Small assembly firms need a four-axis SCARA robot arm to insert, stack and pack parts of up to 10 kg in dry indoor cells. They buy it from regional dealers, who also install and repair it. A dealer's technician must be able to change any motor on site with hand tools, with the arm still bolted to its table. If the power fails, the load must stay up. With the drives stopped, an operator must be able to free it by hand.

Customers' tables have four M12 holes on 225 x 216 mm, and two 8 mm dowels 216 mm apart, 110 mm behind the front holes. Their grippers clamp on a 20 mm round shaft end with a flat. Control and drives sit in a separate cabinet.

We are machine builders and plan 400 arms a year. The budget pays for one expensive production tool, and two fitters do all the assembly.

| Need | Target or limit |
|---|---|
| Payload, reach | 10 kg, 800 mm |
| Nearest working radius | 320 mm or less |
| Shoulder swing | ±115° or more |
| Lift, tool turn | 160 mm, ±300° or more |
| Top speeds, one axis at a time: shoulder, elbow, lift, tool | 250°/s, 400°/s, 900 mm/s, 1,500°/s |
| Steady downward push | 200 N |
| Repeatability | ±0.05 mm |
| Mass | 30 kg |
| Table room, plugs included | 340 x 290 mm |
| Height above table | 1,100 mm |
| Customer's lines to the outer arm | 10 signal wires, two 4 mm air tubes |
| Supply, mean power | 230 V, 1,050 W |
| Protection | IP20 |
| Works cost without cabinet | €3,600 |

## Design

**What 10 kg at 800 mm asks of the joints**

Both links swing level, so the shoulder and elbow motors lift nothing. Their bearings carry the tilt. Payload and shaft weigh 10.6 kg. Lifted at 1 g, they put 2 x 10.6 x 9.81 x 0.8 = 166 N m on the shoulder and 78 N m on the elbow. With the arm's own weight I estimate 243 and 98 N m.

The links are 425 and 375 mm. Compared with two of 400 mm, the shorter outer link cuts the payload's inertia about the elbow from 1.6 to 1.4 kg m². An elbow that folds to 140° brings the tool to 278 mm from the shoulder axis.

**Motors on the joint axes**

Each swinging joint has a flat strain wave reducer with a crossed roller bearing, and its servo stands on the same axis. These units have almost no backlash, which the repeatability needs. Hollow units would let the cables pass through the joints, but each motor would then stand beside its axis and need a belt stage. Two more belt drives don't suit the cost aim.

The shoulder has a 750 W servo and a size 32 unit at 80:1. At 300°/s the motor turns at 300 x 80 / 6 = 4,000 rpm, under its 5,000. The joint is held to 213 N m peak, which is 2.7 N m at the motor. With about 14 kg m² to swing, that gives 15 rad/s². The elbow has a 400 W servo and a size 25 unit. Its motor travels with the outer arm, so the working ratio is 51, and 473°/s needs 4,020 rpm. The two bearings allow 290 and 129 N m of tilt. That covers the loads above only while the controller holds the lift to 1 g under full load.

The shoulder motor hangs inside the base, so it takes no table room.

**An inner link that must not twist**

With the elbow at 90°, the payload twists the inner link by 98 N x 0.375 m = 37 N m. An open channel 114 x 48 mm with 6 mm walls would let the tool sag about 9 mm if it twisted freely over the 264 mm between the joint bosses. The same walls closed into a box give about 0.1 mm. The link is therefore a cored box casting, and the core comes out through a 92 mm opening at each joint.

**One shaft that lifts and turns**

A slide that carried the roll motor would add 1.3 kg to what the lift moves, and cables that travel with it. Instead, one bought hollow ball screw spline, 20 mm with a 20 mm lead, does both jobs. It also gives the 20 mm tool end. Its stroke is 180 mm, with 3 mm to spare before a urethane buffer at each end.

A 400 W servo drives the screw nut through a 24 to 36 tooth belt. Its 1.27 N m gives 2π x 1.27 x 1.5 / 0.02 = 598 N before losses, and I rate it at 500 N. At 1,100 mm/s the motor turns at 4,950 rpm. Through the same belt, a 10 mm lead would need 8,100 rpm even for 900 mm/s, and the motor stops at 6,000.

The tool's turn uses the same servo at 9:1, so 1,875°/s needs 2,810 rpm. In a single belt stage, an 18-tooth pinion would call for a 162-tooth wheel, 258 mm across, in an arm 116 mm wide. Two stages of 18 to 54 teeth fit, with an idler between them. The idler wheel's neck is 20 mm across, which leaves 1.95 mm of wall over its keyway corners; 18 mm would leave 0.95 mm. Only its last millimetre is turned down to 18 mm, so that it bears on the bearing's inner ring alone.

A load on a screw spline can sink by spiralling, so both motors have a 1.3 N m spring brake. The lift's brake holds 613 N before losses, against 104 N of load. A button on the outer arm releases both. Fed by the mains alone, it would do nothing after a power failure, so a battery in the cabinet backs its 24 V line. The two brakes draw 2 x 7 / 24 = 0.6 A.

With the motors free to spin, the button would let a 10 kg load drop on the hands below. The cabinet's drives for lift and roll therefore have dynamic brakes, which short the motor's windings whenever the drive is off or without power. The load puts 104 x 0.02 / (2π x 1.5) = 0.22 N m on the lift motor. At 1.27 N m for 2.8 A that takes 0.49 A, and each phase gives 1.27 / (3 x 2.8) = 0.15 V per rad/s. I limit winding, lead and dynamic brake to 5 Ω per phase together. The motor then turns at 0.49 x 5 / 0.15 = 16 rad/s, and with 1 mm/s from the roll the load sinks at about 35 mm/s. It still presses on a hand with its weight, and letting the button go locks it there. To free the hand, someone must hold the button and lift the load slowly, as the motors brake that way too. A trapped operator has one hand for both, so this stays open: the button must move to where that hand can also lift.

**Stops for a runaway**

With 10 kg at top speed I estimate 200 J at the shoulder and 80 J at the elbow. Rubber that fits beside the reducers can't take that. A steel striker therefore crushes an acetal buffer, which yields at about 100 MPa: 11 mm of crush at the shoulder, 4 mm at the elbow. Pockets in the castings take the blow from strikers and blocks. Such a hit overloads the joint bearings and the screw spline, which are checked when the buffer is renewed. It also presses the shoulder's pocket with 24,000 / (18 x 6) = 222 MPa, where A356-T6 yields at about 200. Neither is solved yet: a longer crush and deeper pockets must be worked out before release.

**Cables over the top**

The motor shafts fill the joint centres, so one 24 mm conduit arches from the base to the outer arm. It carries power, encoder and brake leads, 12 signal wires and two 4 mm air tubes. A lined clip under each end takes pull and twist. The conduit ends on a panel on four pillars, so the cover carries none of its load. The cabinet's sockets are in the base's side wall, where plugs that lead downward stay out of the tool's path.

**Making 400 a year**

Base, inner arm and outer tray are sand cast in A356 and heat treated by the foundry. Patterns are cheap at this volume, and milling such hollow shapes from solid would waste most of the metal. Their outer walls have 1° of draft or more, and 2 mm of stock on the main machined faces. The one expensive tool goes to the ABS cover, which has a curved roof, a hollow boss and screw wells in one piece.

The hubs, the shoulder's motor plate and the elbow's motor mount are turned, with their seats true to each other. The wave generator hubs are hardened and ground C45. Flat covers and plates are laser cut. Drive deck, idler bracket and strikers are milled. Motors, reducers, screw spline, belts, small pulleys and connectors are bought.

**Assembly and repair**

The inner arm gets the shoulder reducer and its stop pieces on the bench and is screwed to the base from inside. The shoulder motor then goes up into the base with its plate and hub. The outer arm is built whole, with deck, motors, screw spline and belts, and bolted on from below. The finished harness follows, then the cover.

For repair, the shoulder motor and its plate leave through a 120 x 144 mm window behind the connector plate. A plug under the elbow gives a key access to the hub's end screw, so that motor lifts off alone. The lift and roll motors sit on sliding plates, and a hatch in the tray's floor opens on all three belts. A belt round the screw spline is the longest job, because the screw nut's housing must come off first.

**Check against the brief**

- Payload 10 kg: met for the joints' tilt, with the load centred on the shaft and lifted at 1 g. Tilt from fast swings, or from a load that hangs off centre, is to be tested.
- Reach: met, 425 + 375 = 800 mm.
- Nearest radius: met, 278 mm.
- Shoulder swing: met, ±130°.
- Lift and tool turn: met, 180 mm and ±360°.
- Speeds: met by motor speed, at 300°/s, 473°/s, 1,100 mm/s and 1,875°/s, one axis at a time. The controller must slow the shoulder in some poses to spare the elbow. With the elbow at 90°, 250°/s puts 10.6 x 0.425 x 0.375 x 4.36² = 32 N m on it from the payload alone, over its rated 27 but under its peak of 69. A full swing at that speed lasts about 1 s; how often it may be repeated is still to be worked out.
- Push: met; the controller's limit is 250 N, half the lift's rated 500 N, and tilts shoulder and elbow by 200 and 94 N m at most.
- Repeatability: to be tested.
- Mass: met, 25 kg nominal. My piece-by-piece estimate is nearer 27 kg, so the first arm gets weighed.
- Table room: met, 300 x 257 mm with plugs.
- Height: to be tested. The conduit's crown is at 813 mm with the arm straight. When the arm folds and its ends close to about 250 mm, I estimate 960 mm.
- Customer's lines: met, 12 wires and two tubes.
- Table and gripper interfaces: nominal sizes met. Over 216 mm the two reamed dowel holes have only the general ±0.5 mm, so they need a position tolerance.
- Load held, and freed by hand: holding is met by the brake figures. Freeing rests on the cabinet's battery and dynamic brakes, which by the sum above let a full load sink at about 35 mm/s; release is to be tested with a full load. A trapped operator can't yet free a hand alone; the button must move for that.
- Supply: 230 V met. Mean power of 1,050 W to be tested, since the four motors are rated at 1,950 W together.
- IP20: to be tested with a probe.
- Repair on site: the layout allows it; to be tested.
- Two fitters: not shown; the first build must be timed for 400 a year.
- Cost: not costed. Solid-shaft joints, sand castings and a single mould serve it. The parts list must be priced before release.

Two more weak spots remain. The two brake leads have the same plug, so they can be swapped, but they are wired alike. The motors' power plugs are alike too, as are the encoder plugs, and a swap there can make a joint run away. Each axis needs its own coding.

design.py (build123d, millimetres) builds the pieces and their assembly, and ends with product, the parts list, where each made piece names the folder of its shop programs. Its other words: bodies: what moves as one, the first standing still; joins: how the copies of a body hold; joints: a tree, each at 0 in the pose drawn; stops: copies that meet at the end of a range; couples: gears, screws, belts and cables; cables: drawn only; order: each copy with the way it comes from, and how far; show: about six seconds of the product at work; stands: false if it is held, hung or bolted down; mounted: what a wall, door or bench holds; in_place: wound, tied or threaded where it sits; yearly: how many are made in a year; spec: the ratings, loads, sizes and flows of such a product; drives: what moves each axis; tools: tool points with their payload; unit: two parts of one bought reducer or screw; tolerances: datums, sizes and fits that matter, by piece. Part 1 of 4:

FILE: design.py
"""Four-axis SCARA robot, 800 mm reach, 10 kg load."""

import functools
import math
from collections import namedtuple

from build123d import *


# ---- Axes. The shoulder axis is z; both links lie along -x.
INNER_LINK, OUTER_LINK = 425, 375
SHOULDER_RANGE, ELBOW_RANGE, ROLL_RANGE = 130, 140, 360  # to each side
SHOULDER_OVERRUN, ELBOW_OVERRUN, LIFT_OVERRUN = 2, 0.5, 3  # degrees and mm from the end of a range to its buffer
SETTING_SLOT, SETTING_DEPTH = 6, 5  # a flat key lies in a slot of both links when shoulder or elbow stands at 0
CONDUIT_D, CONDUIT_BASE_X, CONDUIT_ARM_X = 24, 153, -100
CONDUIT_LINE = [("base", CONDUIT_BASE_X, 246, 90), ("base", CONDUIT_BASE_X - 2, 505, 90), ("inner arm", -245, 801, 180), ("outer arm", CONDUIT_ARM_X - INNER_LINK, 585, 270),
                ("outer arm", CONDUIT_ARM_X - INNER_LINK, 566, 270)]  # link, x, z and heading

# ---- Shop sizes
DRAFT, POCKET_DRAFT = 1, 1.5
STOCK, CAST_FILLET = 2, 3  # on cast faces that are machined; in cast corners
FIT = 0.03  # off a spigot that slips into an H7 bore
CLOSE_FIT, HUB_FIT = 0.01, 0.005  # off the spigots and the ground seats that centre a wave generator
PIN_GRIP, SLEEVE_GRIP = 0.02, 0.4  # of a press fit: an m6 pin in metal, and urethane on metal
LEAD_IN = 0.5
EDGE_BREAK = 0.5  # of the castings' milled edges that a hand meets
RELIEF_W, RELIEF_DEPTH = 1.5, 0.3  # where a ground seat runs out at a shoulder
PITCH = {3: 0.5, 4: 0.7, 5: 0.8, 6: 1.0, 8: 1.25, 25: 1.5}
CLEAR = {3: 3.4, 4: 4.5, 5: 5.5, 6: 6.6, 8: 9}
COUNTERBORE, COUNTERSINK = {3: 6, 4: 7.5, 5: 9.5, 6: 10.5, 8: 13.5}, 9
KEYWAY = {4: 1.8, 5: 2.3, 6: 2.8}  # DIN 6885: depth in the hub
CAP_HEAD = {3: (5.5, 2.5), 4: (7, 3), 5: (8.5, 4), 6: (10, 5), 8: (13, 6)}  # ISO 4762: head, key
BUTTON_HEAD = {3: (5.7, 1.65, 2), 4: (7.6, 2.2, 2.5)}  # ISO 7380: head, height, key
WASHER = {4: (4.3, 9, 0.8), 5: (5.3, 10, 1), 8: (8.4, 16, 1.6)}  # ISO 7089
WASHER_T, SPRING_WASHER_T, BOLT_HEAD, SET_SCREW_L, TERMINAL_L = WASHER[4][2], 0.9, 2.8, 5, 12  # M4: DIN 127, ISO 4017, 4026 and a ring terminal

# ---- Servo motors: flange face on z = 0, shaft up, sockets on +x. IEC 60072 style flanges.
Motor = namedtuple("Motor", "side flange length pilot pcd screw shaft shaft_l shoulder key key_l key_t rotor socket")
MOTOR_750 = Motor(80, 8, 100, 70, 90, 6, 19, 35, 24, 6, 25, 3.5, 44, 70)
MOTOR_400 = Motor(60, 7, 92, 50, 70, 5, 14, 30, 17, 5, 20, 3, 32, 70)
MOTOR_SHORT = MOTOR_400._replace(length=72, socket=50)  # of lift and roll, with a brake behind it
MOTOR_PILOT_H, PILOT_DEPTH, MOTOR_SHOULDER_H, KEY_START, SEAL_LEDGE = 3, 3.5, 4, 5, 5
ENCODER_L, BRAKE_L, END_SHIELD, CORNER_RELIEF = 26, 20, 16, 5.5
SOCKETS, SOCKET_L, SOCKET_Y = {"power": (16, 0.75), "encoder": (12, 1), "brake": (8, 1)}, 10, 8  # thread and pitch: no plug fits the socket of another
PLUG_NECK, PLUG_OUTLET = 12.5, 20  # angled plug: from the motor to its elbow, and the elbow's length

# ---- Flat strain wave units: circular spline face on z = 0, flexspline flange on top
Reducer = namedtuple("Reducer", "ratio outer height pilot step inner_pcd outer_pcd screw thread pitch_d recess bore wave_pcd wave_screw wave_w inner_ring outer_ring")
SIZE_32 = Reducer(80, 142, 28, 110, 4, 99, 132, 5, 8, 82, 114, 32, 40, 4, 8, 88, 118)
SIZE_25 = Reducer(50, 110, 22, 84, 2, 76, 102, 4, 6, 64, 88, 24, 30, 3, 6, 67, 92)
RING_SCREWS, WAVE_Z, CORD, CORD_GROOVE = 12, 1, 1.5, 1.2
HUB_FLANGE_T, SEAL_W, SEAL_LEAD, SEAL_Z, SPIGOT_TOP = 5, 7, 3.5, 10.5, 18  # heights from the motor's face
END_PLATE, ELBOW_END_PLATE, END_GAP = (30, 4, 6), (20, 3, 5), 1  # across, thick, screw; each stands clear of its shaft's end
SHOULDER_SEAL, ELBOW_SEAL = (30, 47), (25, 40)  # DIN 3760 A

# ---- Base. Its casting and those of both arms are A356, heat treated to T6.
FOOT_FRONT, FOOT_REAR, FOOT_HALF, FOOT_T, FOOT_FRONT_R, FOOT_REAR_R, FOOT_BLEND, FOOT_EDGE = -94, 206, 126, 11, 38, 30, 8, 3
FOOT_HOLE, FOOT_HOLES = 13, [(x, y) for x in (-55, 170) for y in (-108, 108)]  # for M12
FOOT_DOWEL, FOOT_DOWEL_DEPTH, FOOT_DOWELS = 8, 6, [(55, -108), (55, 108)]
BASE_FRONT, BASE_REAR, BASE_HALF, BASE_H, BASE_FRONT_R, BASE_REAR_R, BASE_EDGE = -89, 205, 89, 222, 78, 10, 3
BASE_WALL, BASE_ROOF, BASE_DECK_R, BASE_DECK_Z = 5, 8, 97, 203
SHOULDER_SEAT_Z, SHOULDER_WELL, SHOULDER_BORE = 214, 146, 86
SHOULDER_RIM = (4, 2.5, 2)  # round the circular spline: width, height, and depth of the groove outside it
MOTOR_PLATE_Z, MOTOR_PLATE_D, MOTOR_PLATE_T, MOTOR_PLATE_PCD, MOTOR_THREAD = 191, 140, 10, 126, 9.5
MOTOR_PLATE_FLATS = 116  # across: the drive comes out through the side window
SPIGOT_RING, SPIGOT_RING_Z, SPIGOT_GROOVE, HEAD_ROOM = (82, 2), 14, (82.8, 2.5), 11  # O-ring on the plate's spigot
# The connector plate is in the far side wall: there the cabinet's plugs stay inside the circle that the shaft cannot enter, even with a buffer crushed
SIDE_X, SIDE_Z, SIDE_SEAT_Y, SIDE_PAD_Y, SIDE_PAD_X = 112, 112, 84, 76, 34
SIDE_PAD_Z = 21  # under it the thick wall runs out at 45 degrees, so that it makes no heavy place with the foot
SIDE_PLATE, SIDE_WINDOW, SIDE_CORNER_R, SIDE_T = (144, 168), (120, 144), 9, 2
SIDE_SCREWS = [(u, v) for u in (-66, 66) for v in (-76, 0, 76)]
POWER_AT, SIGNAL_AT, USER_AT, AIR_AT = (27, 6), (-27, 6), (44, 59), [(26, 41), (50, 35)]  # the large sockets are lowest, as their plugs lead downward
EARTH_AT = [(48, -48), (-48, -48), (48, -20)]  # studs of the supply's earth, of the wires onward, and of the motor leads' screens
MAIN_THREAD, USER_THREAD, AIR_THREAD, BUTTON_THREAD = 32, 16, 10, 12
MAIN_FLANGE, USER_FLANGE, SOCKET_TAIL = 38, 20, 12
ENCODER_BOARD, ENCODER_BOARD_AT, STANDOFF_D, STANDOFF_L, BOARD_T, BOARD_R, BOARD_MARGIN, HEADER_H = (68, 54), (0, -42), 4.2, 8, 1.6, 2, 4, 7
ENCODER_BOARD_PLUGS = {"J1": (0, 19), "J2": (-16.25, 4), "J3": (16.25, 4), "J4": (-16.25, -9), "J5": (16.25, -9), "J6": (-14, -21)}
DOOR_AT, DOOR, DOOR_OPENING, DOOR_SCREWS = (-22, 50), (72, 44), (62, 22), [(0, -16), (0, 16)]
HOLDER, CELL_D, CELL_L = (18, 57, 14), 14.3, 50.3
FLANGE_SIDE, FLANGE_T, FLANGE_SINK, FLANGE_SCREW_AT, CONDUIT_THREAD, CONDUIT_WAY = 48, 10, 1, 18.5, 25, 28
FITTING_D, FITTING_H, FLANGE_BORE, FLANGE_SEAT = 37, 29, 4.2, 52
HARNESS_WAY = MAIN_FLANGE + 3  # in the roof: the finished harness goes in with its sockets on
BASE_EARTH = (-66, -38)  # inside the side wall; the connector plate hides its hole

# ---- Harness: under each conduit fitting a lined clip grips the bundle, on an angle that two of the flange's screws draw up
CLIP_D, CLIP_W, CLIP_T, CLIP_LINER, CLIP_LINER_W, CLIP_LIP, CLIP_WRAP = 16, 12, 0.8, 1.5, 14.4, 0.8, 294
CLIP_HOLE, CLIP_SCREW_X, CLIP_END, CLIP_BEND, CLIP_GAP, CLIP_RUN = 5.3, 14.5, 20.5, 1.5, 0.2, 7
CLIP_SEAT, CLIP_DROP = CLIP_D / 2 + CLIP_LINER + CLIP_T, 8  # from the bundle's middle, and under the roof or panel
ANGLE_LEG, ANGLE_T = 20, 3
TIE_D, TIE_W, TIE_T, TIE_HEAD, TIE_Z = 12.4, 3.6, 1.2, (4.6, 6.4, 6.2), (135, 175)  # round a front pillar and the brake board's leads

# ---- Inner arm: origin on the shoulder axis, z = 0 at the beam's underside
INNER_Z, BEAM_H, BEAM_HALF, BEAM_EDGE = 251, 48, 57, 3
SHOULDER_R, SHOULDER_DROP, FLARE_ANGLE = 90, 12, 17
ELBOW_R, ELBOW_DROP, ELBOW_DROP_DRAFT, ELBOW_TOP, ELBOW_STEP_R, ELBOW_BLEND = 71.5, 3, 15, 43, 77.5, 12
BEAM_WALL, ELBOW_ROOM_R, ELBOW_FLOOR_R, ELBOW_FLOOR_Z = 6, 64, 86, 24
REGISTER, REGISTER_D = 3, SIZE_32.outer + 0.05  # the shoulder reducer's pilot in the arm
ELBOW_SEAT_Z, ELBOW_WELL, ELBOW_RIM, ELBOW_SPOT, GREASE_ROOM = 35, 113, (3, 1.5, 3), 89, (65, 6)
CAP_D, CAP_SEAT, CAP_T, CAP_PCD, CAP_THREAD, CAP_OPENING, ELBOW_CAP_SINK = 112, 113, 1.5, 103, 6, 92, 4
GREASE_PORT, PORT_PITCH, PLUG_L, PORT_BOSS, PORT_RING = 10, 1, 8, (18, 3), (10.2, 14, 1)  # DIN 908 and DIN 7603; it also opens on the elbow's end screw

# ---- Joint stops: a steel striker runs into an acetal crush buffer at either end of a steel block. Pockets take the blow from blocks and strikers; their screws are class 12.9.
# In a hit at top speed with 10 kg a buffer yields, at 100 MPa. The shoulder's takes 200 J in 11 mm, at 14 to 24 kN, and ends at 140 degrees; the arm would meet the conduit at 148.
# The elbow's takes 80 J in 4 mm, at 17 to 22 kN, and ends at 144 degrees; the shaft's collar would meet the base at 146.
# After such a hit the buffer is renewed, and the joints' bearings and the screw spline are checked. In service the controller's ramps and the drives' dynamic brakes stop the arm.
Stop = namedtuple("Stop", "contact radius width height angle screw pitch buffer_r buffer")  # contact, the striker's angle and its screws' pitch in degrees; the buffer's width, height and length
SHOULDER_STOP = Stop(SHOULDER_RANGE + SHOULDER_OVERRUN, 81.5, 18, 21, 26, 8, 12, 79.5, (13, 13, 27))
ELBOW_STOP = Stop(ELBOW_RANGE + ELBOW_OVERRUN, 66.5, 19, 17, 23, 6, 11, 65.5, (18, 11, 17))
STOP_SUNK, STOP_CORNER, STOP_PLAY, STOP_HEAD_SINK, STOP_THREAD, STOP_LIP = 6, 2, 0.05, 0.5, 11, 2  # a block is wider than its striker by the lip
ELBOW_BLOCK_SCREW, ELBOW_BLOCK_AT = 8, (ELBOW_STOP.radius + STOP_LIP / 2, 0)
BUFFER_FLOOR, BUFFER_THREAD = 5, 6  # a buffer's screw lies deeper than the buffer is crushed
SPARE_STOP_TURNS = (30, 42, 54)  # an extension that butts on the block and is screwed in two of these holes narrows the shoulder's range
SHOULDER_SETTING_R, ELBOW_SETTING_R = 78, 60  # where the setting slots begin

# ---- Outer arm: origin on the elbow axis, z = 0 at the tray's underside
OUTER_Z, TRAY_H, TRAY_HALF = 306, 66, 58
REAR_X, REAR_FLAT, REAR_ANGLE, REAR_CORNER, REAR_BLEND = -62, 10, 16, 17, 30  # the hollow rear wall
DISC_R, DISC_H, DISC_EDGE, MOUNT_Z, MOUNT_SIDE, MOUNT_T = 66, 18, 3, 19, 62, 12
MOUNT_PAD, MOUNT_PAD_R, MOUNT_PAD_DRAFT = MOUNT_SIDE + 3, 6, 10
MOUNT_SPIGOT, TRAY_REGISTER, MOUNT_THREAD, RING_THREAD, DECK_THREAD = 48, 2, 12.5, 11.5, 11
TRAY_WALL, TRAY_FLOOR, TRAY_STEP_X, TRAY_STEP_Z, NUT_SEAT_Z, NUT_SEAT_D = 5, 6, -84, 22, 7, 78
HATCH, HATCH_LAP, HATCH_T = (-300, -90, 34), 9, 2  # in the floor, to fit, see and gauge the belts: front, rear, half width
HATCH_SCREWS = [(x, side * (HATCH[2] + 5)) for x in (-280, -195, -110) for side in (-1, 1)]
GROMMET_Y, GROMMET_Z, GROMMET_HOLE, GROMMET_BORE, GROMMET_WALL, GROMMET_SLIT = 30, 53, 14, 10, 6, 6  # the elbow's leads are laid in through the slit
DECK_T, DECK_HALF, DECK_HORNS, DECK_FRONT, DECK_REAR, DECK_PLAY, POST_Y, POST_R = 8, 52, -343, -328, -73, 0.4, 45.5, 6.5
DECK_Z, DECK_SINK, TIP_ROOM = TRAY_H - DECK_T, 5.2, (6, 1)
DECK_SCREWS = [(x, side * POST_Y) for x in (-300, -218, -81) for side in (-1, 1)]
PILLARS, PILLAR_AF, PILLAR_STUD, PILLAR_RELIEF, PILLAR_THREAD = [(x, side * y) for x, y in ((-205, 41), (-126, 38)) for side in (-1, 1)], 8, 8, (3.8, 2), 8
BRAKE_BOARD, BRAKE_BOARD_X, SPACER_L, SPACER_STUD, SPACER_AF = (38, 62), -308, 20, 6, 5.5
BRAKE_BOARD_PLUGS = {"J1": (11, 12), "J2": (11, -14), "J3": (-11, 14), "J4": (-11, -14), "J5": (-11, 0)}
DECK_EARTH, DECK_NOTCH, DECK_NOTCH_R = (-186, 44), (-68, 35), 10  # the elbow's leads go down through the notch

# ---- Cover and top panel
SKIRT_Z, SKIRT_TOP, SKIRT_OUT, COVER_H, COVER_WALL, COVER_DRAFT, COVER_EDGE = 64, 77, 2.7, 240, 3, 1.2, 12
COVER_INSET = 0.5  # of its wall, at the top of the skirt
COVER_INNER_EDGE = 7  # clear of the user panel's ears
COVER_CORNER = COVER_WALL / 2  # inside, where the flutes meet walls and roof
RIDGE_X, RIDGE_R, SLOPE, NOSE_X, NOSE_R = -222, 45, 27, -398, 110
BOSS = [(30, 120), (25.2, 190), (23.4, 194), (23, 208)]  # radius and height, round the shaft
BOSS_BLEND = 6
FLUTES, FLUTE_R, FLUTE_DRAFT = [(x, side * 47.5) for x in (-335, -140) for side in (-1, 1)], 5, 0.6
WINDOW_FRONT, WINDOW_REAR, WINDOW_HALF = -199, -75, 31
PANEL_TOP, PANEL_T = 235, 4
PANEL_EAR = 11  # round-ended, so that the panel stays 1.5 clear of the cover all round
PANEL_AIR, PANEL_USER, PANEL_BUTTON = [(-147, -21), (-147, 21)], (-147, 0), (-177, 0)
LAMP_Y, LAMP_Z, LAMP_BORE, LAMP_THREAD, LAMP_D, LAMP_H, LAMP_TAIL = -25, 214, 16.5, 16, 27, 20, 7

# ---- Ball screw spline, 20 x 20
SHAFT_D, SHAFT_BORE, SHAFT_L, SHAFT_Z, LEAD = 20, 14, 405, -155, 20
HELIX_FROM, SPLINE_FROM, BALL_R, BALL_DEPTH = 120, 60, 1.6, 0.9  # ball tracks, from the lower end; both run out at the top, where the nuts go on
TOOL_FLAT = (6, 20, 1)  # start, length, depth
COLLAR_D, COLLAR_T, COLLAR_EDGE, COLLAR_Z = 38, 10, 2.5, (-119, 230)
COLLAR_SLIT, COLLAR_SCREW_R, COLLAR_SEAT = 1.5, 14.2, 4
SNAP_WIRE, SNAP_GAP, SNAP_PLAY = 2, 4, 0.1  # DIN 7993 A20: it lies in a groove of the shaft, shut in by the collar, and takes the blow
NUT_RING, NUT_FLANGE, NUT_FLANGE_T, NUT_PCD, NUT_D, NUT_END, NUT_FACE_PCD = 56, 72, 6, 64, 43.5, 39, 34
SPLINE_RING_Z, SPLINE_NUT_Z, NUT_THREAD = -13, (-41, 19), 9
SCREW_RING_Z, SCREW_NUT_Z = (TRAY_H - NUT_FLANGE_T, 81), (33, 81)
HOUSING_D, HOUSING_T, HOUSING_FLAT, HOUSING_CUP, HOUSING_TOP, HOUSING_SPIGOT = 113, 5, 40, 74, 89, (96, 4)  # of the screw nut, on the tray's rim
HOUSING_PCD, HOUSING_TURNS, HOUSING_THREAD = 104, (75, 140, 220, 285), 12.5
BUFFER_D, BUFFER_Z, BUFFER_SPIGOT = 33, -55, (26, 8)
BUFFER_RIM = (36.6, 1.5)  # wider than the mouth of the nut cover, so that the buffer cannot drop
PAD_Z, PAD_T = 87, 11  # the upper buffer stands still, in the housing
NUT_COVER = [(38, 0), (38, -11), (34, -13), (34, -17), (29, -21), (24.5, -31), (22, -39)]  # radius and height
NUT_COVER_SEAT, NUT_HEAD_ROOM = -10, (8, 4.5)  # of its own screws' heads, and round those of the spline nut
LIFT_UP = BUFFER_Z - COLLAR_Z[0] - COLLAR_T - LIFT_OVERRUN
LIFT_DOWN = COLLAR_Z[1] - PAD_Z - PAD_T - LIFT_OVERRUN

# ---- Belts, HTD 5M, 15 wide: teeth of the large pulley, the small one and the belt
BELT_PITCH, BELT_W, BELT_BACK, BELT_LAND = 5, 15, 1.17, 0.57
GROOVE_DEPTH, GROOVE_R, GROOVE_FLARE, TOOTH_TIP_R = 2.16, 1.56, 7, 0.48  # HTD 5M pulley
BELT_TOOTH = [(0.57, 1.95), (1.05, 1.62), (1.46, 0.86), (1.54, 0.33), (1.9, 0)]  # half a tooth with its root: along the belt, and depth
LIFT_DRIVE, SPLINE_DRIVE, ROLL_DRIVE = (36, 24, 80), (54, 18, 116), (54, 18, 68)
LOW_BELT_Z, HIGH_BELT_Z = 22, 42  # the lower edges, which lie on the large pulleys' flanges
PULLEY_HUB, PULLEY_HUB_L, PULLEY_FLANGE_T, PULLEY_FACE = 28, 8, 1.5, 17  # bought pulleys
RIM, RIM_T, RIM_BEVEL, WEB_T, WHEEL_HUB, WHEEL_SKIRT, SPLINE_DISH, WHEEL_HOLES = 2.5, 2, 0.5, 4, 50, 4, 72, (6, 16, 54)  # made pulleys
PLATE_SIDE, PLATE_WING, PLATE_T = 62, (-9.5, 25.5, 48), 5  # sliding motor plates; their wings: front, rear, half width
PLATE_SCREWS = [(x, y) for x in (0, 12) for y in (-40, 40)]
PLATE_SLIDE, IDLER_SLIDE = (8, 3), (8, 1.5)  # in, so that a belt goes over the flanges, and out, to tension it
IDLER_FLANGE, IDLER_FLANGE_T, IDLER_BOSS, IDLER_H, IDLER_WAY = (-21, 31, 36), 9, 40, 40, 26  # front, rear, half width
IDLER_SCREWS = [(x, y) for x in (-11, 11) for y in (-29, 29)]
BEARING, BEARING_Z, SPINDLE_HEAD, SPINDLE_KEY = (12, 32, 10), (3, 25), (17, 5), (4, 28, 2.5, 29)  # 6201; key: width, length, depth, height
SPINDLE_JOURNAL, SPINDLE_THREAD, INNER_RING = 12.01, 9, 18.4  # the journal is k6
IDLER_NECK = (20, 18, 1)  # the wheel's neck leaves a wall over its keyway; its end, narrower for the last mm, bears on the inner ring only
CIRCLIP_GROOVE, CIRCLIP_T = (33.7, 1.3), 1.2  # DIN 472, 32 x 1.2
JACK_Z, JACK_Y, JACK_L, JACK_THREAD, BLOCK, BLOCK_X, BLOCK_SCREW_Y = 4.5, 21.5, 20, 19, (12, 30, 9), -300.5, 10  # belt tension screws
DECK_DOWEL, DECK_DOWEL_AT = (5, 16), (-213.5, -JACK_Y)  # the idler's jack bears on it, so that the lift's belt is set by itself

UP = (Align.CENTER, Align.CENTER, Align.MIN)
CUT = Mode.SUBTRACT
FLIP = Rot(180, 0, 0)


# ---- Geometry that several pieces share
def tan(degrees):
    return math.tan(math.radians(degrees))


def polar(radius, degrees):
    return radius * math.cos(math.radians(degrees)), radius * math.sin(math.radians(degrees))


def circle_of(pcd, count, start=0):
    return [polar(pcd / 2, start + 360 * k / count) for k in range(count)]


def corners_of(x, y):
    return [(sx * x, sy * y) for sx in (-1, 1) for sy in (-1, 1)]


def shifted(points, x, y=0):
    return [(px + x, py + y) for px, py in points]


def on_top(points, z):
    """Places that look up, for screws and holes that go down from there."""
    return [Pos(x, y, z) for x, y in points]


def from_below(points, z):
    return [Pos(x, y, z) * FLIP for x, y in points]


def half_section(*corners):
    """Sketch for a revolve about z: (radius, z), with a third size for a chamfer, or less than 0 for a round."""
    with BuildSketch(Plane.XZ) as section:
        Polygon(*[corner[:2] for corner in corners], align=None)
        for r, z, *edge in corners:
            if edge:
                vertex = section.vertices().sort_by_distance((r, z, 0))[0]
                chamfer(vertex, edge[0]) if edge[0] > 0 else fillet(vertex, -edge[0])
    return section.sketch


def disc(d, z0, z1, at=((0, 0),), mode=Mode.ADD):
    with Locations(*on_top(at, z0)):
        Cylinder(d / 2, z1 - z0, align=UP, mode=mode)


def bore(d, z0, z1, at=((0, 0),)):
    disc(d, z0, z1, at, CUT)


def drill_depth(d, thread):
    return thread + 2 * PITCH[d]


@functools.cache
def blind_hole(d, depth, core, core_depth):
    with BuildPart() as hole:
        revolve(half_section((0, 0), (d / 2, 0), (d / 2, -depth), (core / 2, -depth), (core / 2, -core_depth), (0, -core_depth - 0.3 * core)), Axis.Z)
    return hole.part


def tapped(places, d, thread):
    """Blind tapped holes: the thread, then the tap drill's run-out and point."""
    with Locations(*places):
        add(blind_hole(d, thread, d - PITCH[d], drill_depth(d, thread)), mode=CUT)


def reamed(places, d, depth):
    with Locations(*places):
        add(blind_hole(d, depth, round(d) - 0.2, depth + 1), mode=CUT)


def hex_socket(key, z, depth):
    with BuildSketch(Plane.XY.offset(z)) as socket:
        RegularPolygon(key / 2, 6, major_radius=False)
    extrude(socket.sketch, amount=-depth, mode=CUT)


def hexagon(across_flats, z):
    with BuildSketch(Plane.XY.offset(z)) as sketch:
        RegularPolygon(across_flats / 2, 6, major_radius=False)
    return sketch.sketch


def rounded_box(x0, x1, half, radius, z, rear_radius=None):
    with BuildSketch(Plane.XY.offset(z)) as sketch:
        with Locations(((x0 + x1) / 2, 0)):
            Rectangle(x1 - x0, 2 * half)
        fillet(sketch.vertices().group_by(Axis.X)[0], radius)
        fillet(sketch.vertices().group_by(Axis.X)[-1], rear_radius or radius)
    return sketch.sketch


def square(side, z=0, x=0, radius=5):
    return rounded_box(x - side / 2, x + side / 2, side / 2, radius, z)


def round_sketch(radius, z, x=0):
    with BuildSketch(Plane.XY.offset(z)) as sketch:
        with Locations((x, 0)):
            Circle(radius)
    return sketch.sketch


def edges_at(part, z):
    return [e for e in part.edges() if abs(e.bounding_box().min.Z - z) < 1e-4 and abs(e.bounding_box().max.Z - z) < 1e-4]


def face_at(part, z):
    """The largest level face at that height."""
    return max((f for f in part.faces().filter_by(Axis.Z) if abs(f.center().Z - z) < 1e-4), key=lambda f: f.area)


def sector(inner, outer, angle, back, z, radius):
    """Part of a ring, about +x. Its ends are parallel to the angle's legs, and lie so far back from them."""
    with BuildSketch(Plane.XY.offset(z)) as sketch:
        with BuildLine():
            halves = {r: angle / 2 - math.degrees(math.asin(back / r)) for r in (inner, outer)}
            near, far = [CenterArc((0, 0), r, -half, 2 * half) for r, half in halves.items()]
            Line(near @ 0, far @ 0)
            Line(near @ 1, far @ 1)
        make_face()
        fillet(sketch.vertices(), radius)
    return sketch.sketch


def stop_lean(stop):
    """Where the striker, which lies on -x at 0, meets a buffer: the angle of its face to +x."""
    return 180 - stop.contact - stop.angle / 2


def striker_outline(stop, z, play=0, outer=None):
    """With play, that of its pocket."""
    return sector(stop.radius - stop.width / 2 - play, outer or stop.radius + stop.width / 2 + play, stop.angle, -play, z, STOP_CORNER + play)


def block_outline(stop, z, play=0, inner=None):
    """Its ends face the striker squarely, a buffer's length away."""
    return sector(inner or stop.radius - stop.width / 2 - play, stop.radius + stop.width / 2 + STOP_LIP + play, 2 * stop_lean(stop), stop.buffer[2] - play, z, STOP_CORNER + play)


def stop_screws(stop, middle=0):
    return [polar(stop.radius, middle + side * stop.pitch / 2) for side in (-1, 1)]


def buffer_seats(stop):
    """On a block's two ends, looking out. A buffer lies on the face round the pocket, and so cannot turn."""
    _, height, length = stop.buffer
    return [Rot(0, 0, side * stop_lean(stop)) * Pos(stop.buffer_r, -side * length, STOP_SUNK + height / 2) * Rot(-side * 90, 0, 0) for side in (-1, 1)]


def setting_slot(radius, z, x=0):
    with BuildSketch(Plane.XY.offset(z)) as slot:
        with Locations((x, radius + 2 * SETTING_SLOT)):
            SlotOverall(4 * SETTING_SLOT, SETTING_SLOT, rotation=90)
    return slot.sketch


def slots(points, width, before, after, z=0):
    """Along x, so far to either side of each point."""
    with BuildSketch(Plane.XY.offset(z)) as sketch:
        with Locations(*shifted(points, (after - before) / 2)):
            SlotCenterToCenter(before + after, width)
    return sketch.sketch


def pitch_radius(teeth):
    return teeth * BELT_PITCH / (2 * math.pi)


def tip_radius(teeth):
    return round(pitch_radius(teeth) - BELT_LAND, 2)


def belt_centres(drive):
    large, small, length = pitch_radius(drive[0]), pitch_radius(drive[1]), drive[2] * BELT_PITCH
    centres = length / 2
    for _ in range(40):
        lean = math.asin((large - small) / centres)
        centres = (length - large * (math.pi + 2 * lean) - small * (math.pi - 2 * lean)) / (2 * math.cos(lean))
    return centres


def belt_mesh(drive, turn):
    """With the large pulley turned so far: lean and length of the runs, the first tooth along them, and the small pulley's turn."""
    large, small, centres = pitch_radius(drive[0]), pitch_radius(drive[1]), belt_centres(drive)
    lean = math.asin((large - small) / centres)
    run = centres * math.cos(lean)
    first = (math.pi / 2 - lean - math.radians(turn)) * large % BELT_PITCH
    return lean, run, first, math.degrees(math.pi / 2 - lean - (first - run) % BELT_PITCH / small) % (360 / drive[1])


def root_radius(teeth):
    return tip_radius(teeth) - GROOVE_DEPTH


@functools.cache
def toothed_rim(teeth, z):
    """HTD 5M grooves, the first on +x: a round root, flanks that flare, and rounded tips."""
    tip, root = tip_radius(teeth), root_radius(teeth)
    heel = Vector(root + GROOVE_R, 0) + polar(GROOVE_R, 90 + GROOVE_FLARE)
    mouth = heel + polar(GROOVE_DEPTH, GROOVE_FLARE)
    with BuildSketch(Plane.XY.offset(z)) as rim:
        Circle(tip)
        with BuildSketch(mode=Mode.PRIVATE) as groove:
            with BuildLine():
                flanks = Polyline(heel, mouth, (mouth.X, -mouth.Y), (heel.X, -heel.Y))
                ThreePointArc(flanks @ 1, (root, 0), flanks @ 0)
            make_face()
        with PolarLocations(0, teeth):
            add(groove.sketch, mode=CUT)
        fillet([v for v in rim.vertices() if math.hypot(v.X, v.Y) > tip - 0.01], TOOTH_TIP_R)
        Circle(root - 1, mode=CUT)
    return rim.sketch


def flanged_rim(teeth, z):
    """Corners for a half section: the bevelled flange that a belt's lower edge lies on, and the wall under the teeth."""
    tip, wall = tip_radius(teeth), root_radius(teeth) - 0.5
    return (tip + RIM, z - RIM_T), (tip + RIM, z - RIM_BEVEL), (tip + 0.5, z), (wall, z), (wall, z + BELT_W)


def keyway(shaft, width, height):
    """DIN 6885 keyway right through a hub, toward +x."""
    with Locations((0, 0, height[0])):
        Box(shaft / 2 + KEYWAY[width], width, height[1] - height[0], align=(Align.MIN, Align.CENTER, Align.MIN), mode=CUT)


IDLER_X = -OUTER_LINK + belt_centres(SPLINE_DRIVE)
ROLL_X = IDLER_X + belt_centres(ROLL_DRIVE)
LIFT_X = -OUTER_LINK + belt_centres(LIFT_DRIVE)
IDLER_TURN = belt_mesh(SPLINE_DRIVE, 0)[3]
ROLL_TURN = belt_mesh(ROLL_DRIVE, IDLER_TURN)[3]
LIFT_TURN = belt_mesh(LIFT_DRIVE, 0)[3]
HOUSING_SCREWS = [polar(HOUSING_PCD / 2, turn) for turn in HOUSING_TURNS]
FLANGE_SCREWS = corners_of(FLANGE_SCREW_AT, FLANGE_SCREW_AT)
FLANGE_TAPPED, FLANGE_THROUGH = FLANGE_SCREWS[1::2], FLANGE_SCREWS[::2]  # those on -y go on into the harness bracket
SHOULDER_STOP_HOLES = stop_screws(SHOULDER_STOP) + [polar(SHOULDER_STOP.radius, side * turn) for turn in SPARE_STOP_TURNS for side in (-1, 1)]
NUT_SCREWS, NUT_FACE_SCREWS, NUT_COVER_SCREWS = circle_of(NUT_PCD, 6), circle_of(NUT_FACE_PCD, 6), circle_of(NUT_PCD, 3, 30)
CAP_SCREWS = circle_of(CAP_PCD, 4, 45)
MOTOR_PLATE_SCREWS = circle_of(MOTOR_PLATE_PCD, 4, 45)
BLOCK_SCREWS = [(0, -BLOCK_SCREW_Y), (0, BLOCK_SCREW_Y)]
SHOULDER_WAVE_Z = SHOULDER_SEAT_Z + WAVE_Z - MOTOR_PLATE_Z  # from the motor's face to the wave generator
ELBOW_WAVE_Z = MOUNT_Z + MOUNT_T - TRAY_REGISTER + SIZE_25.height - WAVE_Z - SIZE_25.wave_w
SET_SCREW_WAYS = [Pos(0, 0, MOTOR_SHOULDER_H + PULLEY_HUB_L / 2) * Rot(0, 0, turn) * Rot(0, 90, 0) for turn in (0, 90)]
CELL_PLACE = Pos(0, CELL_L / 2, 1.5 + CELL_D / 2) * Rot(90, 0, 0)


def motor_screws(motor):
    return circle_of(motor.pcd, 4, 45)


def inner_screws(unit):
    return circle_of(unit.inner_pcd, RING_SCREWS)


def outer_screws(unit):
    return circle_of(unit.outer_pcd, RING_SCREWS, 180 / RING_SCREWS)


def wave_screws(unit):
    return circle_of(unit.wave_pcd, 4, 45)


def board_holes(size):
    return corners_of(size[0] / 2 - BOARD_MARGIN, size[1] / 2 - BOARD_MARGIN)


def on_side(points, y):
    """Places on the base's far side wall, looking out: across, and up from the connector plate's middle."""
    return [Location(Plane((SIDE_X - u, y, SIDE_Z + v), x_dir=(-1, 0, 0), z_dir=(0, 1, 0))) for u, v in points]


# ---- Base
def base_outline(inset, z):
    """The body's outline at height z, with its draft."""
    inset += (z - FOOT_T) * tan(DRAFT)
    return rounded_box(BASE_FRONT + inset, BASE_REAR - inset, BASE_HALF - inset, BASE_FRONT_R - inset, z, max(BASE_REAR_R - inset, 8))


@functools.cache
def base_skin():
    """The casting's outside, with stock under the foot."""
    with BuildPart() as flare:
        disc(4 * BASE_REAR, -STOCK, FOOT_T)
        extrude(base_outline(0, FOOT_T), amount=BASE_H - FOOT_T, taper=DRAFT)
        fillet(edges_at(flare, BASE_H), BASE_EDGE)
        fillet([e for e in edges_at(flare, FOOT_T) if e.length < 2 * BASE_REAR], FOOT_BLEND)
    with BuildPart() as trim:
        disc(5 * BASE_REAR, -STOCK, FOOT_T + FOOT_BLEND + 1)
        extrude(rounded_box(FOOT_FRONT, FOOT_REAR, FOOT_HALF, FOOT_FRONT_R, -STOCK, FOOT_REAR_R), amount=30, taper=DRAFT, mode=CUT)
    with BuildPart() as skin:
        add(flare.part)
        add(trim.part, mode=CUT)
        rim = [face for face in skin.faces() if face.bounding_box().min.Z < 0 < face.bounding_box().max.Z]
        fillet([e for face in rim for e in face.edges() if e.bounding_box().min.Z > 0], FOOT_EDGE)
        extrude(round_sketch(SHOULDER_WELL / 2 - 4, BASE_H), amount=-4, taper=10, mode=CUT)
    return skin.part


@functools.cache
def base_room():
    """What the sand core keeps free."""
    roof, ramp = BASE_H - BASE_ROOF, BASE_HALF - SIDE_PAD_Y
    with BuildPart() as under_pad:
        extrude(base_outline(BASE_WALL, -STOCK), amount=roof + STOCK, taper=DRAFT)
        with BuildSketch(Plane.YZ):
            Polygon((0, -STOCK), (BASE_HALF, -STOCK), (BASE_HALF, SIDE_PAD_Z - ramp), (0, SIDE_PAD_Z + SIDE_PAD_Y), align=None)
        extrude(amount=BASE_REAR, mode=Mode.INTERSECT)
    with BuildPart() as room:
        extrude(base_outline(BASE_WALL, -STOCK), amount=roof + STOCK, taper=DRAFT)
        with BuildSketch(Plane.XY.offset(-STOCK)):  # the thick side wall, with a ramp at its front
            Polygon((SIDE_PAD_X, SIDE_PAD_Y), (BASE_REAR, SIDE_PAD_Y), (BASE_REAR, BASE_HALF), (SIDE_PAD_X - ramp, BASE_HALF), align=None)
        extrude(amount=BASE_H, mode=CUT)
        fillet([e for e in room.edges() if e.bounding_box().min.Y > SIDE_PAD_Y - 0.01 and e.bounding_box().min.X > 0 and e.bounding_box().size.Z > 1], CAST_FILLET)
        fillet(edges_at(room, roof), CAST_FILLET - 0.5)
        add(under_pad.part)
        bore(2 * BASE_DECK_R, BASE_DECK_Z, BASE_H)  # the deck under the reducer
        with Locations((0, 0, BASE_DECK_Z)):
            Box(BASE_HALF, 2 * BASE_HALF, 20, align=(Align.MAX, Align.CENTER, Align.MIN), mode=CUT)
        bore(MOTOR_PLATE_D + 2, MOTOR_PLATE_Z + MOTOR_PLATE_T - STOCK, BASE_H)  # pad for the motor plate
        disc(SHOULDER_BORE - 2 * STOCK - 2, BASE_DECK_Z - 10, BASE_H)
    return room.part


def side_outline(size, y, grow=0):
    with BuildSketch(Plane(on_side([(0, 0)], y)[0])) as outline:
        RectangleRounded(size[0] + 2 * grow, size[1] + 2 * grow, SIDE_CORNER_R + grow)
    return outline.sketch


def shoulder_stop_pocket():
    return block_outline(SHOULDER_STOP, BASE_H, STOP_PLAY, SHOULDER_WELL / 2 - 2 * STOP_CORNER)


def make_base():
    plate_seat = MOTOR_PLATE_Z + MOTOR_PLATE_T
    with BuildPart() as base:
        add(base_skin())
        add(base_room(), mode=CUT)
        split(bisect_by=Plane.XY)
        chamfer(edges_at(base, 0), EDGE_BREAK)
        with Locations(*on_top(FOOT_HOLES, FOOT_T)):
            CounterSinkHole(FOOT_HOLE / 2, FOOT_HOLE / 2 + EDGE_BREAK, FOOT_T, counter_sink_angle=90)
        reamed(from_below(FOOT_DOWELS, 0), FOOT_DOWEL, FOOT_DOWEL_DEPTH)
        # shoulder: well, pilot, a groove for the heads under the outer ring, and the motor plate's seat
        well, pilot, (width, height, depth) = SHOULDER_WELL / 2, SIZE_32.pilot / 2, SHOULDER_RIM
        revolve(half_section((0, plate_seat - 5), (well, plate_seat - 5), (well, plate_seat), (SHOULDER_BORE / 2, plate_seat, 1), (SHOULDER_BORE / 2, SHOULDER_SEAT_Z),
                             (pilot, SHOULDER_SEAT_Z), (pilot, SHOULDER_SEAT_Z + height, LEAD_IN), (pilot + width, SHOULDER_SEAT_Z + height), (pilot + width, SHOULDER_SEAT_Z - depth), (well, SHOULDER_SEAT_Z - depth),
                             (well, BASE_H - EDGE_BREAK), (well + EDGE_BREAK, BASE_H), (0, BASE_H)), Axis.Z, mode=CUT)
        bore(CLEAR[5], plate_seat, BASE_H, inner_screws(SIZE_32))
        bore(6, plate_seat, BASE_H, MOTOR_PLATE_SCREWS)
        # pocket of the stop block, open toward the well, and the setting slot
        extrude(shoulder_stop_pocket(), amount=-STOP_SUNK, mode=CUT)
        bore(WASHER[8][0], BASE_DECK_Z, BASE_H, SHOULDER_STOP_HOLES)
        extrude(setting_slot(SHOULDER_SETTING_R, BASE_H), amount=-SETTING_DEPTH, mode=CUT)
        # seat of the conduit flange
        extrude(square(FLANGE_SEAT, BASE_H - FLANGE_SINK, CONDUIT_BASE_X, 7), amount=FLANGE_SINK, mode=CUT)
        chamfer(face_at(base, BASE_H).inner_wires().sort_by(Axis.X)[-1].edges(), EDGE_BREAK)
        bore(HARNESS_WAY, BASE_DECK_Z, BASE_H, [(CONDUIT_BASE_X, 0)])
        bore(4, BASE_DECK_Z, BASE_H, shifted(FLANGE_TAPPED, CONDUIT_BASE_X))
        bore(CLEAR[4], BASE_DECK_Z, BASE_H, shifted(FLANGE_THROUGH, CONDUIT_BASE_X))
        # seat of the connector plate
        extrude(side_outline(SIDE_PLATE, SIDE_SEAT_Y, 1), amount=10, mode=CUT)
        chamfer([e for e in base.edges(Select.LAST) if e.bounding_box().min.Y > SIDE_SEAT_Y + 1], EDGE_BREAK)
        extrude(side_outline(SIDE_WINDOW, SIDE_PAD_Y), amount=10, mode=CUT)
        with Locations(*on_side([*SIDE_SCREWS, BASE_EARTH], SIDE_PAD_Y)):
            Cylinder(2, 10, align=UP, mode=CUT)
    return base.part


def make_connector_plate():
    with BuildPart() as plate:
        with BuildSketch():
            RectangleRounded(*SIDE_PLATE, SIDE_CORNER_R)
            with Locations(DOOR_AT):
                RectangleRounded(*DOOR_OPENING, 2, mode=CUT)
        extrude(amount=SIDE_T)
        bore(CLEAR[4], 0, SIDE_T, SIDE_SCREWS)
        bore(MAIN_THREAD + 0.3, 0, SIDE_T, [POWER_AT, SIGNAL_AT])
        bore(USER_THREAD + 0.2, 0, SIDE_T, [USER_AT])
        bore(AIR_THREAD + 0.3, 0, SIDE_T, AIR_AT)
        bore(4, 0, SIDE_T, EARTH_AT)  # clinch studs
        bore(STANDOFF_D, 0, SIDE_T, shifted(board_holes(ENCODER_BOARD), *ENCODER_BOARD_AT) + shifted(DOOR_SCREWS, *DOOR_AT))  # clinch standoffs and nuts
    return plate.part


def make_battery_door():
    with BuildPart() as door:
        with BuildSketch():
            RectangleRounded(*DOOR, 4)
        extrude(amount=SIDE_T)
        bore(CLEAR[3], 0, SIDE_T, DOOR_SCREWS)
    return door.part


def bare_board(size):
    with BuildPart() as board:
        with BuildSketch():
            RectangleRounded(*size, BOARD_R)
        extrude(amount=BOARD_T)
        bore(3.2, 0, BOARD_T, board_holes(size))
    return board.part


def make_encoder_board():
    return bare_board(ENCODER_BOARD)


def make_brake_board():
    return bare_board(BRAKE_BOARD)


def make_conduit_flange():
    with BuildPart() as flange:
        extrude(square(FLANGE_SIDE), amount=FLANGE_T)
        chamfer(edges_at(flange, FLANGE_T), LEAD_IN)
        bore(CONDUIT_THREAD, 0, FLANGE_T)  # M25 x 1.5
        with Locations(*on_top(FLANGE_SCREWS, FLANGE_T)):
            CounterBoreHole(CLEAR[4] / 2, COUNTERBORE[4] / 2, FLANGE_BORE)
    return flange.part


BRACKET_SCREWS = [(x, -y - CLIP_SEAT) for x, y in FLANGE_THROUGH]


def make_harness_bracket():
    """Angle with its heel on the x axis: the leg along y is drawn up under the conduit's flange, the other carries the clip."""
    with BuildPart() as bracket:
        with BuildSketch(Plane.YZ):
            Rectangle(ANGLE_LEG, ANGLE_T, align=Align.MIN)
            Rectangle(ANGLE_T, ANGLE_LEG, align=Align.MIN)
        extrude(amount=FLANGE_SIDE / 2, both=True)
        bore(4, 0, ANGLE_T, BRACKET_SCREWS)
        with Locations(Pos(CLIP_SCREW_X, 0, CLIP_DROP) * Rot(-90, 0, 0)):
            bore(5, 0, ANGLE_T)
    return bracket.part


# ---- Shoulder and elbow drives
def make_shoulder_motor_plate():
    spigot, seal, pilot = (SHOULDER_BORE - CLOSE_FIT) / 2, SHOULDER_SEAL[1] / 2, MOTOR_750.pilot / 2
    groove, low, high = SPIGOT_GROOVE[0] / 2, SPIGOT_RING_Z - SPIGOT_GROOVE[1] / 2, SPIGOT_RING_Z + SPIGOT_GROOVE[1] / 2
    with BuildPart() as plate:
        revolve(half_section((pilot, 0, LEAD_IN), (MOTOR_PLATE_D / 2, 0, LEAD_IN), (MOTOR_PLATE_D / 2, MOTOR_PLATE_T, LEAD_IN), (spigot, MOTOR_PLATE_T),
                             (spigot, low), (groove, low), (groove, high), (spigot, high), (spigot, SPIGOT_TOP, 1),
                             (seal, SPIGOT_TOP, LEAD_IN), (seal, SEAL_Z), (seal - SEAL_LEDGE, SEAL_Z), (seal - SEAL_LEDGE, PILOT_DEPTH), (pilot, PILOT_DEPTH)), Axis.Z)
        Box(2 * MOTOR_PLATE_D, MOTOR_PLATE_FLATS, SPIGOT_TOP, align=UP, mode=Mode.INTERSECT)
        bore(HEAD_ROOM, 0, MOTOR_PLATE_T, inner_screws(SIZE_32))  # room for the circular spline's screws
        bore(CLEAR[6], 0, MOTOR_PLATE_T, MOTOR_PLATE_SCREWS)
        tapped(from_below(motor_screws(MOTOR_750), 0), MOTOR_750.screw, MOTOR_THREAD)
    return plate.part


def wave_hub(motor, unit, seal, wave_z, stock=0):
    """Keyed on the motor's shaft, clamped against its shoulder by the end screw; z = 0 at the motor's face."""
    flange, pilot, clamp = unit.wave_pcd / 2 + unit.wave_screw + 1, (unit.bore - HUB_FIT) / 2 + stock, motor.shaft_l + END_GAP
    end, track, relief = max(wave_z + unit.wave_w + 1, clamp), seal[0] / 2 + stock, unit.bore / 2 - RELIEF_DEPTH
    washer_room = [(ELBOW_END_PLATE[0] / 2 + 0.25, z) for z in (end, clamp)] if end > clamp else []
    with BuildPart() as hub:
        revolve(half_section((motor.shaft / 2, MOTOR_SHOULDER_H, LEAD_IN), (track - 1.25, MOTOR_SHOULDER_H), (track, MOTOR_SHOULDER_H + SEAL_LEAD), (track, wave_z - HUB_FLANGE_T, -1),
                             (flange, wave_z - HUB_FLANGE_T, LEAD_IN), (flange, wave_z, LEAD_IN), (relief, wave_z), (relief, wave_z + RELIEF_W), (pilot, wave_z + RELIEF_W),
                             (pilot, end, LEAD_IN), *washer_room, (motor.shaft / 2, clamp)), Axis.Z)
        keyway(motor.shaft, motor.key, (0, clamp))
        bore(unit.wave_screw, wave_z - HUB_FLANGE_T, wave_z, wave_screws(unit))
    return hub.part


def make_shoulder_hub():
    return wave_hub(MOTOR_750, SIZE_32, SHOULDER_SEAL, SHOULDER_WAVE_Z)


def make_elbow_hub():
    return wave_hub(MOTOR_400, SIZE_25, ELBOW_SEAL, ELBOW_WAVE_Z)


def end_plate(d, thickness, screw):
    with BuildPart() as plate:
        disc(d, 0, thickness)
        bore(CLEAR[screw], 0, thickness)
    return plate.part


def make_end_plate():
    return end_plate(*END_PLATE)


def make_elbow_end_plate():
    return end_plate(*ELBOW_END_PLATE)


def make_elbow_mount():
    """z = 0 at the motor's face, the spigot on top."""
    seal, pilot = ELBOW_SEAL[1] / 2, MOTOR_400.pilot / 2
    with BuildPart() as mount:
        extrude(square(MOUNT_SIDE), amount=MOUNT_T)
        disc(MOUNT_SPIGOT - CLOSE_FIT, MOUNT_T, SPIGOT_TOP)
        chamfer(edges_at(mount, SPIGOT_TOP), LEAD_IN)
        for d, z0, z1 in ((2 * pilot, 0, PILOT_DEPTH), (2 * (seal - SEAL_LEDGE), 0, SPIGOT_TOP), (2 * seal, SEAL_Z, SPIGOT_TOP)):
            bore(d, z0, z1)
        mouths = mount.edges().filter_by(GeomType.CIRCLE)
        chamfer([e for e in mouths if (round(e.radius, 2), round(e.arc_center.Z, 2)) in ((pilot, 0), (seal, SPIGOT_TOP))], LEAD_IN)
        bore(CLEAR[5], 0, MOUNT_T, motor_screws(MOTOR_400))
    return mount.part


def make_joint_cap():
    with BuildPart() as cap:
        disc(CAP_D, 0, CAP_T)
        bore(CLEAR[3], 0, CAP_T, CAP_SCREWS)
    return cap.part


def striker(stop):
    with BuildPart() as block:
        extrude(striker_outline(stop, 0), amount=stop.height)
        with Locations(*on_top(stop_screws(stop), stop.height)):
            CounterBoreHole(CLEAR[stop.screw] / 2, COUNTERBORE[stop.screw] / 2, stop.screw + STOP_HEAD_SINK)
    return block.part


def make_shoulder_striker():
    return striker(SHOULDER_STOP)


def make_elbow_striker():
    return striker(ELBOW_STOP)


def make_shoulder_stop_block():
    """Screwed on from inside the base."""
    with BuildPart() as block:
        extrude(block_outline(SHOULDER_STOP, 0), amount=SHOULDER_STOP.height)
        bore(SHOULDER_STOP.screw, 0, SHOULDER_STOP.height, stop_screws(SHOULDER_STOP))
        tapped(buffer_seats(SHOULDER_STOP), 3, BUFFER_THREAD)
    return block.part


def make_elbow_stop_block():
    with BuildPart() as block:
        extrude(block_outline(ELBOW_STOP, 0), amount=ELBOW_STOP.height)
        with Locations((*ELBOW_BLOCK_AT, ELBOW_STOP.height)):
            CounterBoreHole(CLEAR[ELBOW_BLOCK_SCREW] / 2, COUNTERBORE[ELBOW_BLOCK_SCREW] / 2, ELBOW_BLOCK_SCREW + STOP_HEAD_SINK)
        tapped(buffer_seats(ELBOW_STOP), 3, BUFFER_THREAD)
    return block.part


def stop_buffer(stop):
    """It stands on its block at z = 0, and is changed with the arm in place."""
    length = stop.buffer[2]
    with BuildPart() as buffer:
        Box(*stop.buffer, align=UP)
        with Locations((0, 0, length)):
            CounterBoreHole(CLEAR[3] / 2, COUNTERBORE[3] / 2, length - BUFFER_FLOOR)
    return buffer.part


def make_shoulder_stop_buffer():
    return stop_buffer(SHOULDER_STOP)


def make_elbow_stop_buffer():
    return stop_buffer(ELBOW_STOP)

# ---- Inner arm
def beam_outline(inset, z, elbow=True):
    """Teardrop round the shoulder, a straight waist, and the elbow's round end."""
    half, (flare_x, flare_y) = BEAM_HALF - inset, polar(SHOULDER_R - inset, 90 + FLARE_ANGLE)
    run = (flare_y - half) / tan(FLARE_ANGLE / 2)
    with BuildSketch(Plane.XY.offset(z)) as outline:
        with BuildLine():
            Line((-INNER_LINK, half), (flare_x - run, half))
            TangentArc((flare_x - run, half), (flare_x, flare_y), tangent=(1, 0))
            ThreePointArc((flare_x, flare_y), (SHOULDER_R - inset, 0), (flare_x, -flare_y))
            TangentArc((flare_x - run, -half), (flare_x, -flare_y), tangent=(1, 0))
            Polyline((flare_x - run, -half), (-INNER_LINK, -half), (-INNER_LINK, half))
        make_face()
        if elbow:
            with Locations((-INNER_LINK, 0)):
                Circle(ELBOW_R - inset)
            fillet([v for v in outline.vertices() if -INNER_LINK < v.X < ELBOW_R - INNER_LINK and abs(abs(v.Y) - half) < 1e-3], ELBOW_BLEND)
    return outline.sketch


@functools.cache
def inner_arm_skin():
    """The casting's outside, with stock under the shoulder; it parts at z = 0."""
    with BuildPart() as skin:
        extrude(beam_outline(0, 0), amount=BEAM_H)
        draft(skin.faces().filter_by(Axis.Z, reverse=True), Plane.XY, DRAFT)
        fillet(edges_at(skin, BEAM_H), BEAM_EDGE)
        extrude(round_sketch(SHOULDER_R, 0), amount=-SHOULDER_DROP - STOCK, taper=POCKET_DRAFT)
        extrude(round_sketch(ELBOW_R, 0, -INNER_LINK), amount=-ELBOW_DROP, taper=ELBOW_DROP_DRAFT)
        extrude(round_sketch(ELBOW_WELL / 2 - 3, BEAM_H, -INNER_LINK), amount=ELBOW_SEAT_Z + 4 - BEAM_H, taper=10, mode=CUT)
    return skin.part


@functools.cache
def inner_arm_room():
    """The core of the box section: it runs out through both joint openings."""
    with BuildPart() as room:
        extrude(beam_outline(BEAM_WALL + 0.5, BEAM_WALL, elbow=False), amount=BEAM_H - 2 * BEAM_WALL, dir=(0, 0, 1))
        fillet(edges_at(room, BEAM_WALL) + edges_at(room, BEAM_H - BEAM_WALL), CAST_FILLET)
        disc(2 * ELBOW_ROOM_R, BEAM_WALL, ELBOW_FLOOR_Z - STOCK, [(-INNER_LINK, 0)])
        bore(2 * ELBOW_FLOOR_R, ELBOW_FLOOR_Z - STOCK, BEAM_H, [(-INNER_LINK, 0)])  # the floor that carries the elbow and its stop
        disc(CAP_OPENING, -SHOULDER_DROP - STOCK, BEAM_WALL + 1, [(0, 0), (-INNER_LINK, 0)])
    return room.part


PORT_TOP = ELBOW_SEAT_Z - GREASE_ROOM[1] + PORT_BOSS[1]
SHOULDER_FACE_R = SHOULDER_R - SHOULDER_DROP * tan(POCKET_DRAFT)


def elbow_stop_pocket():
    return block_outline(ELBOW_STOP, ELBOW_TOP - STOP_SUNK, STOP_PLAY, ELBOW_WELL / 2 - 2 * STOP_CORNER).moved(Pos(-INNER_LINK, 0))


def shoulder_striker_pocket():
    return striker_outline(SHOULDER_STOP, -SHOULDER_DROP, STOP_PLAY, SHOULDER_R + 2 * STOP_CORNER).moved(Rot(0, 0, 180))


def make_inner_arm():
    seat, elbow = REGISTER - SHOULDER_DROP, [(-INNER_LINK, 0)]
    pilot, well, (width, height, depth) = SIZE_25.pilot / 2, ELBOW_WELL / 2, ELBOW_RIM
    with BuildPart() as arm:
        add(inner_arm_skin())
        add(inner_arm_room(), mode=CUT)
        split(bisect_by=Plane.XY.offset(-SHOULDER_DROP))
        revolve(half_section((SHOULDER_FACE_R - EDGE_BREAK, -SHOULDER_DROP), (SHOULDER_FACE_R + EDGE_BREAK, -SHOULDER_DROP), (SHOULDER_FACE_R + EDGE_BREAK, 2 * EDGE_BREAK - SHOULDER_DROP)), Axis.Z, mode=CUT)
        # shoulder: pilot for the outer ring, seat of the cap
        revolve(half_section((0, -SHOULDER_DROP), (REGISTER_D / 2 + LEAD_IN, -SHOULDER_DROP), (REGISTER_D / 2, LEAD_IN - SHOULDER_DROP), (REGISTER_D / 2, seat),
                             (CAP_SEAT / 2, seat), (CAP_SEAT / 2, seat + CAP_T), (0, seat + CAP_T)), Axis.Z, mode=CUT)
        bore(5, seat, BEAM_WALL, outer_screws(SIZE_32))
        tapped(from_below(CAP_SCREWS, seat + CAP_T), 3, CAP_THREAD)
        extrude(shoulder_striker_pocket(), amount=STOP_SUNK, mode=CUT)
        bore(SHOULDER_STOP.screw, -SHOULDER_DROP, BEAM_WALL, stop_screws(SHOULDER_STOP, 180))
        extrude(setting_slot(SHOULDER_SETTING_R, -SHOULDER_DROP), amount=SETTING_DEPTH, mode=CUT)
        # elbow: the low top, and in it the well, a groove for screw heads, the pilot and the grease room
        with Locations(*elbow):
            add(revolve(half_section((0, ELBOW_SEAT_Z - GREASE_ROOM[1]), (GREASE_ROOM[0] / 2, ELBOW_SEAT_Z - GREASE_ROOM[1]), (GREASE_ROOM[0] / 2, ELBOW_SEAT_Z), (pilot, ELBOW_SEAT_Z),
                                     (pilot, ELBOW_SEAT_Z + height, LEAD_IN), (pilot + width, ELBOW_SEAT_Z + height), (pilot + width, ELBOW_SEAT_Z - depth), (well, ELBOW_SEAT_Z - depth), (well, ELBOW_TOP),
                                     (ELBOW_STEP_R, ELBOW_TOP), (ELBOW_STEP_R, BEAM_H - EDGE_BREAK), (ELBOW_STEP_R + EDGE_BREAK, BEAM_H), (0, BEAM_H)), Axis.Z, mode=Mode.PRIVATE), mode=CUT)
        chamfer(face_at(arm, ELBOW_TOP).outer_wire().edges().sort_by(Axis.X)[0], EDGE_BREAK)
        bore(ELBOW_SPOT, BEAM_WALL, ELBOW_FLOOR_Z, elbow)
        disc(PORT_BOSS[0], ELBOW_FLOOR_Z, PORT_TOP, elbow)
        bore(GREASE_PORT, ELBOW_FLOOR_Z, PORT_TOP, elbow)
        bore(CLEAR[4], BEAM_WALL, ELBOW_SEAT_Z, shifted(inner_screws(SIZE_25), -INNER_LINK))
        bore(CAP_SEAT, -ELBOW_DROP, ELBOW_CAP_SINK - ELBOW_DROP, elbow)
        chamfer(edges_at(arm, -ELBOW_DROP), EDGE_BREAK)
        bore(3, 0, BEAM_WALL, shifted(CAP_SCREWS, -INNER_LINK))
        # pocket of the stop block, open toward the well, and the setting slot
        extrude(elbow_stop_pocket(), amount=BEAM_H, mode=CUT)
        bore(ELBOW_BLOCK_SCREW, ELBOW_FLOOR_Z - STOCK, ELBOW_TOP, shifted([ELBOW_BLOCK_AT], -INNER_LINK))
        extrude(setting_slot(ELBOW_SETTING_R, ELBOW_TOP, -INNER_LINK), amount=-SETTING_DEPTH, mode=CUT)
    return arm.part


# ---- Outer arm
def arm_outline(inset, z):
    """Round nose, straight sides, and a rear wall that is hollowed round the elbow motor."""
    half, rear = TRAY_HALF - inset, REAR_X - inset
    flat = REAR_FLAT + inset * tan(REAR_ANGLE / 2)
    tip = rear + (half - flat) * tan(REAR_ANGLE)
    with BuildSketch(Plane.XY.offset(z)) as outline:
        with BuildLine():
            Polyline((-OUTER_LINK, -half), (tip, -half), (rear, -flat), (rear, flat), (tip, half), (-OUTER_LINK, half))
            ThreePointArc((-OUTER_LINK, half), (-OUTER_LINK - half, 0), (-OUTER_LINK, -half))
        make_face()
        fillet(outline.vertices().group_by(Axis.X)[-1], REAR_CORNER - inset)
        fillet([v for v in outline.vertices() if abs(abs(v.Y) - flat) < 1e-3], REAR_BLEND + inset)
    return outline.sketch


def deck_seat(grow, z):
    return rounded_box(DECK_HORNS - 10 * grow, DECK_REAR + 10 * grow, DECK_HALF + grow, 6, z)


def deck_outline(z):
    """Its front leaves the nose free for the screw spline, but for two horns that take the cover's screws."""
    with BuildSketch(Plane.XY.offset(z)) as outline:
        with Locations((DECK_HORNS, 0)):
            Rectangle(DECK_REAR - DECK_HORNS, 2 * DECK_HALF, align=(Align.MIN, Align.CENTER))
        with Locations((-OUTER_LINK, 0)):
            Circle(HOUSING_D / 2 + 1, mode=CUT)
        with Locations((DECK_FRONT, 0)):
            Rectangle(HOUSING_D, 2 * DECK_HALF, align=(Align.MIN, Align.CENTER))
        fillet([v for v in outline.vertices() if abs(v.X - DECK_FRONT) < 1e-3 and abs(v.Y) < DECK_HALF - 1], 10)
        fillet(outline.vertices().group_by(Axis.X)[0], 1.5)
        fillet(outline.vertices().group_by(Axis.X)[-1], 6)
        with Locations(DECK_NOTCH):
            Circle(DECK_NOTCH_R, mode=CUT)
    return outline.sketch
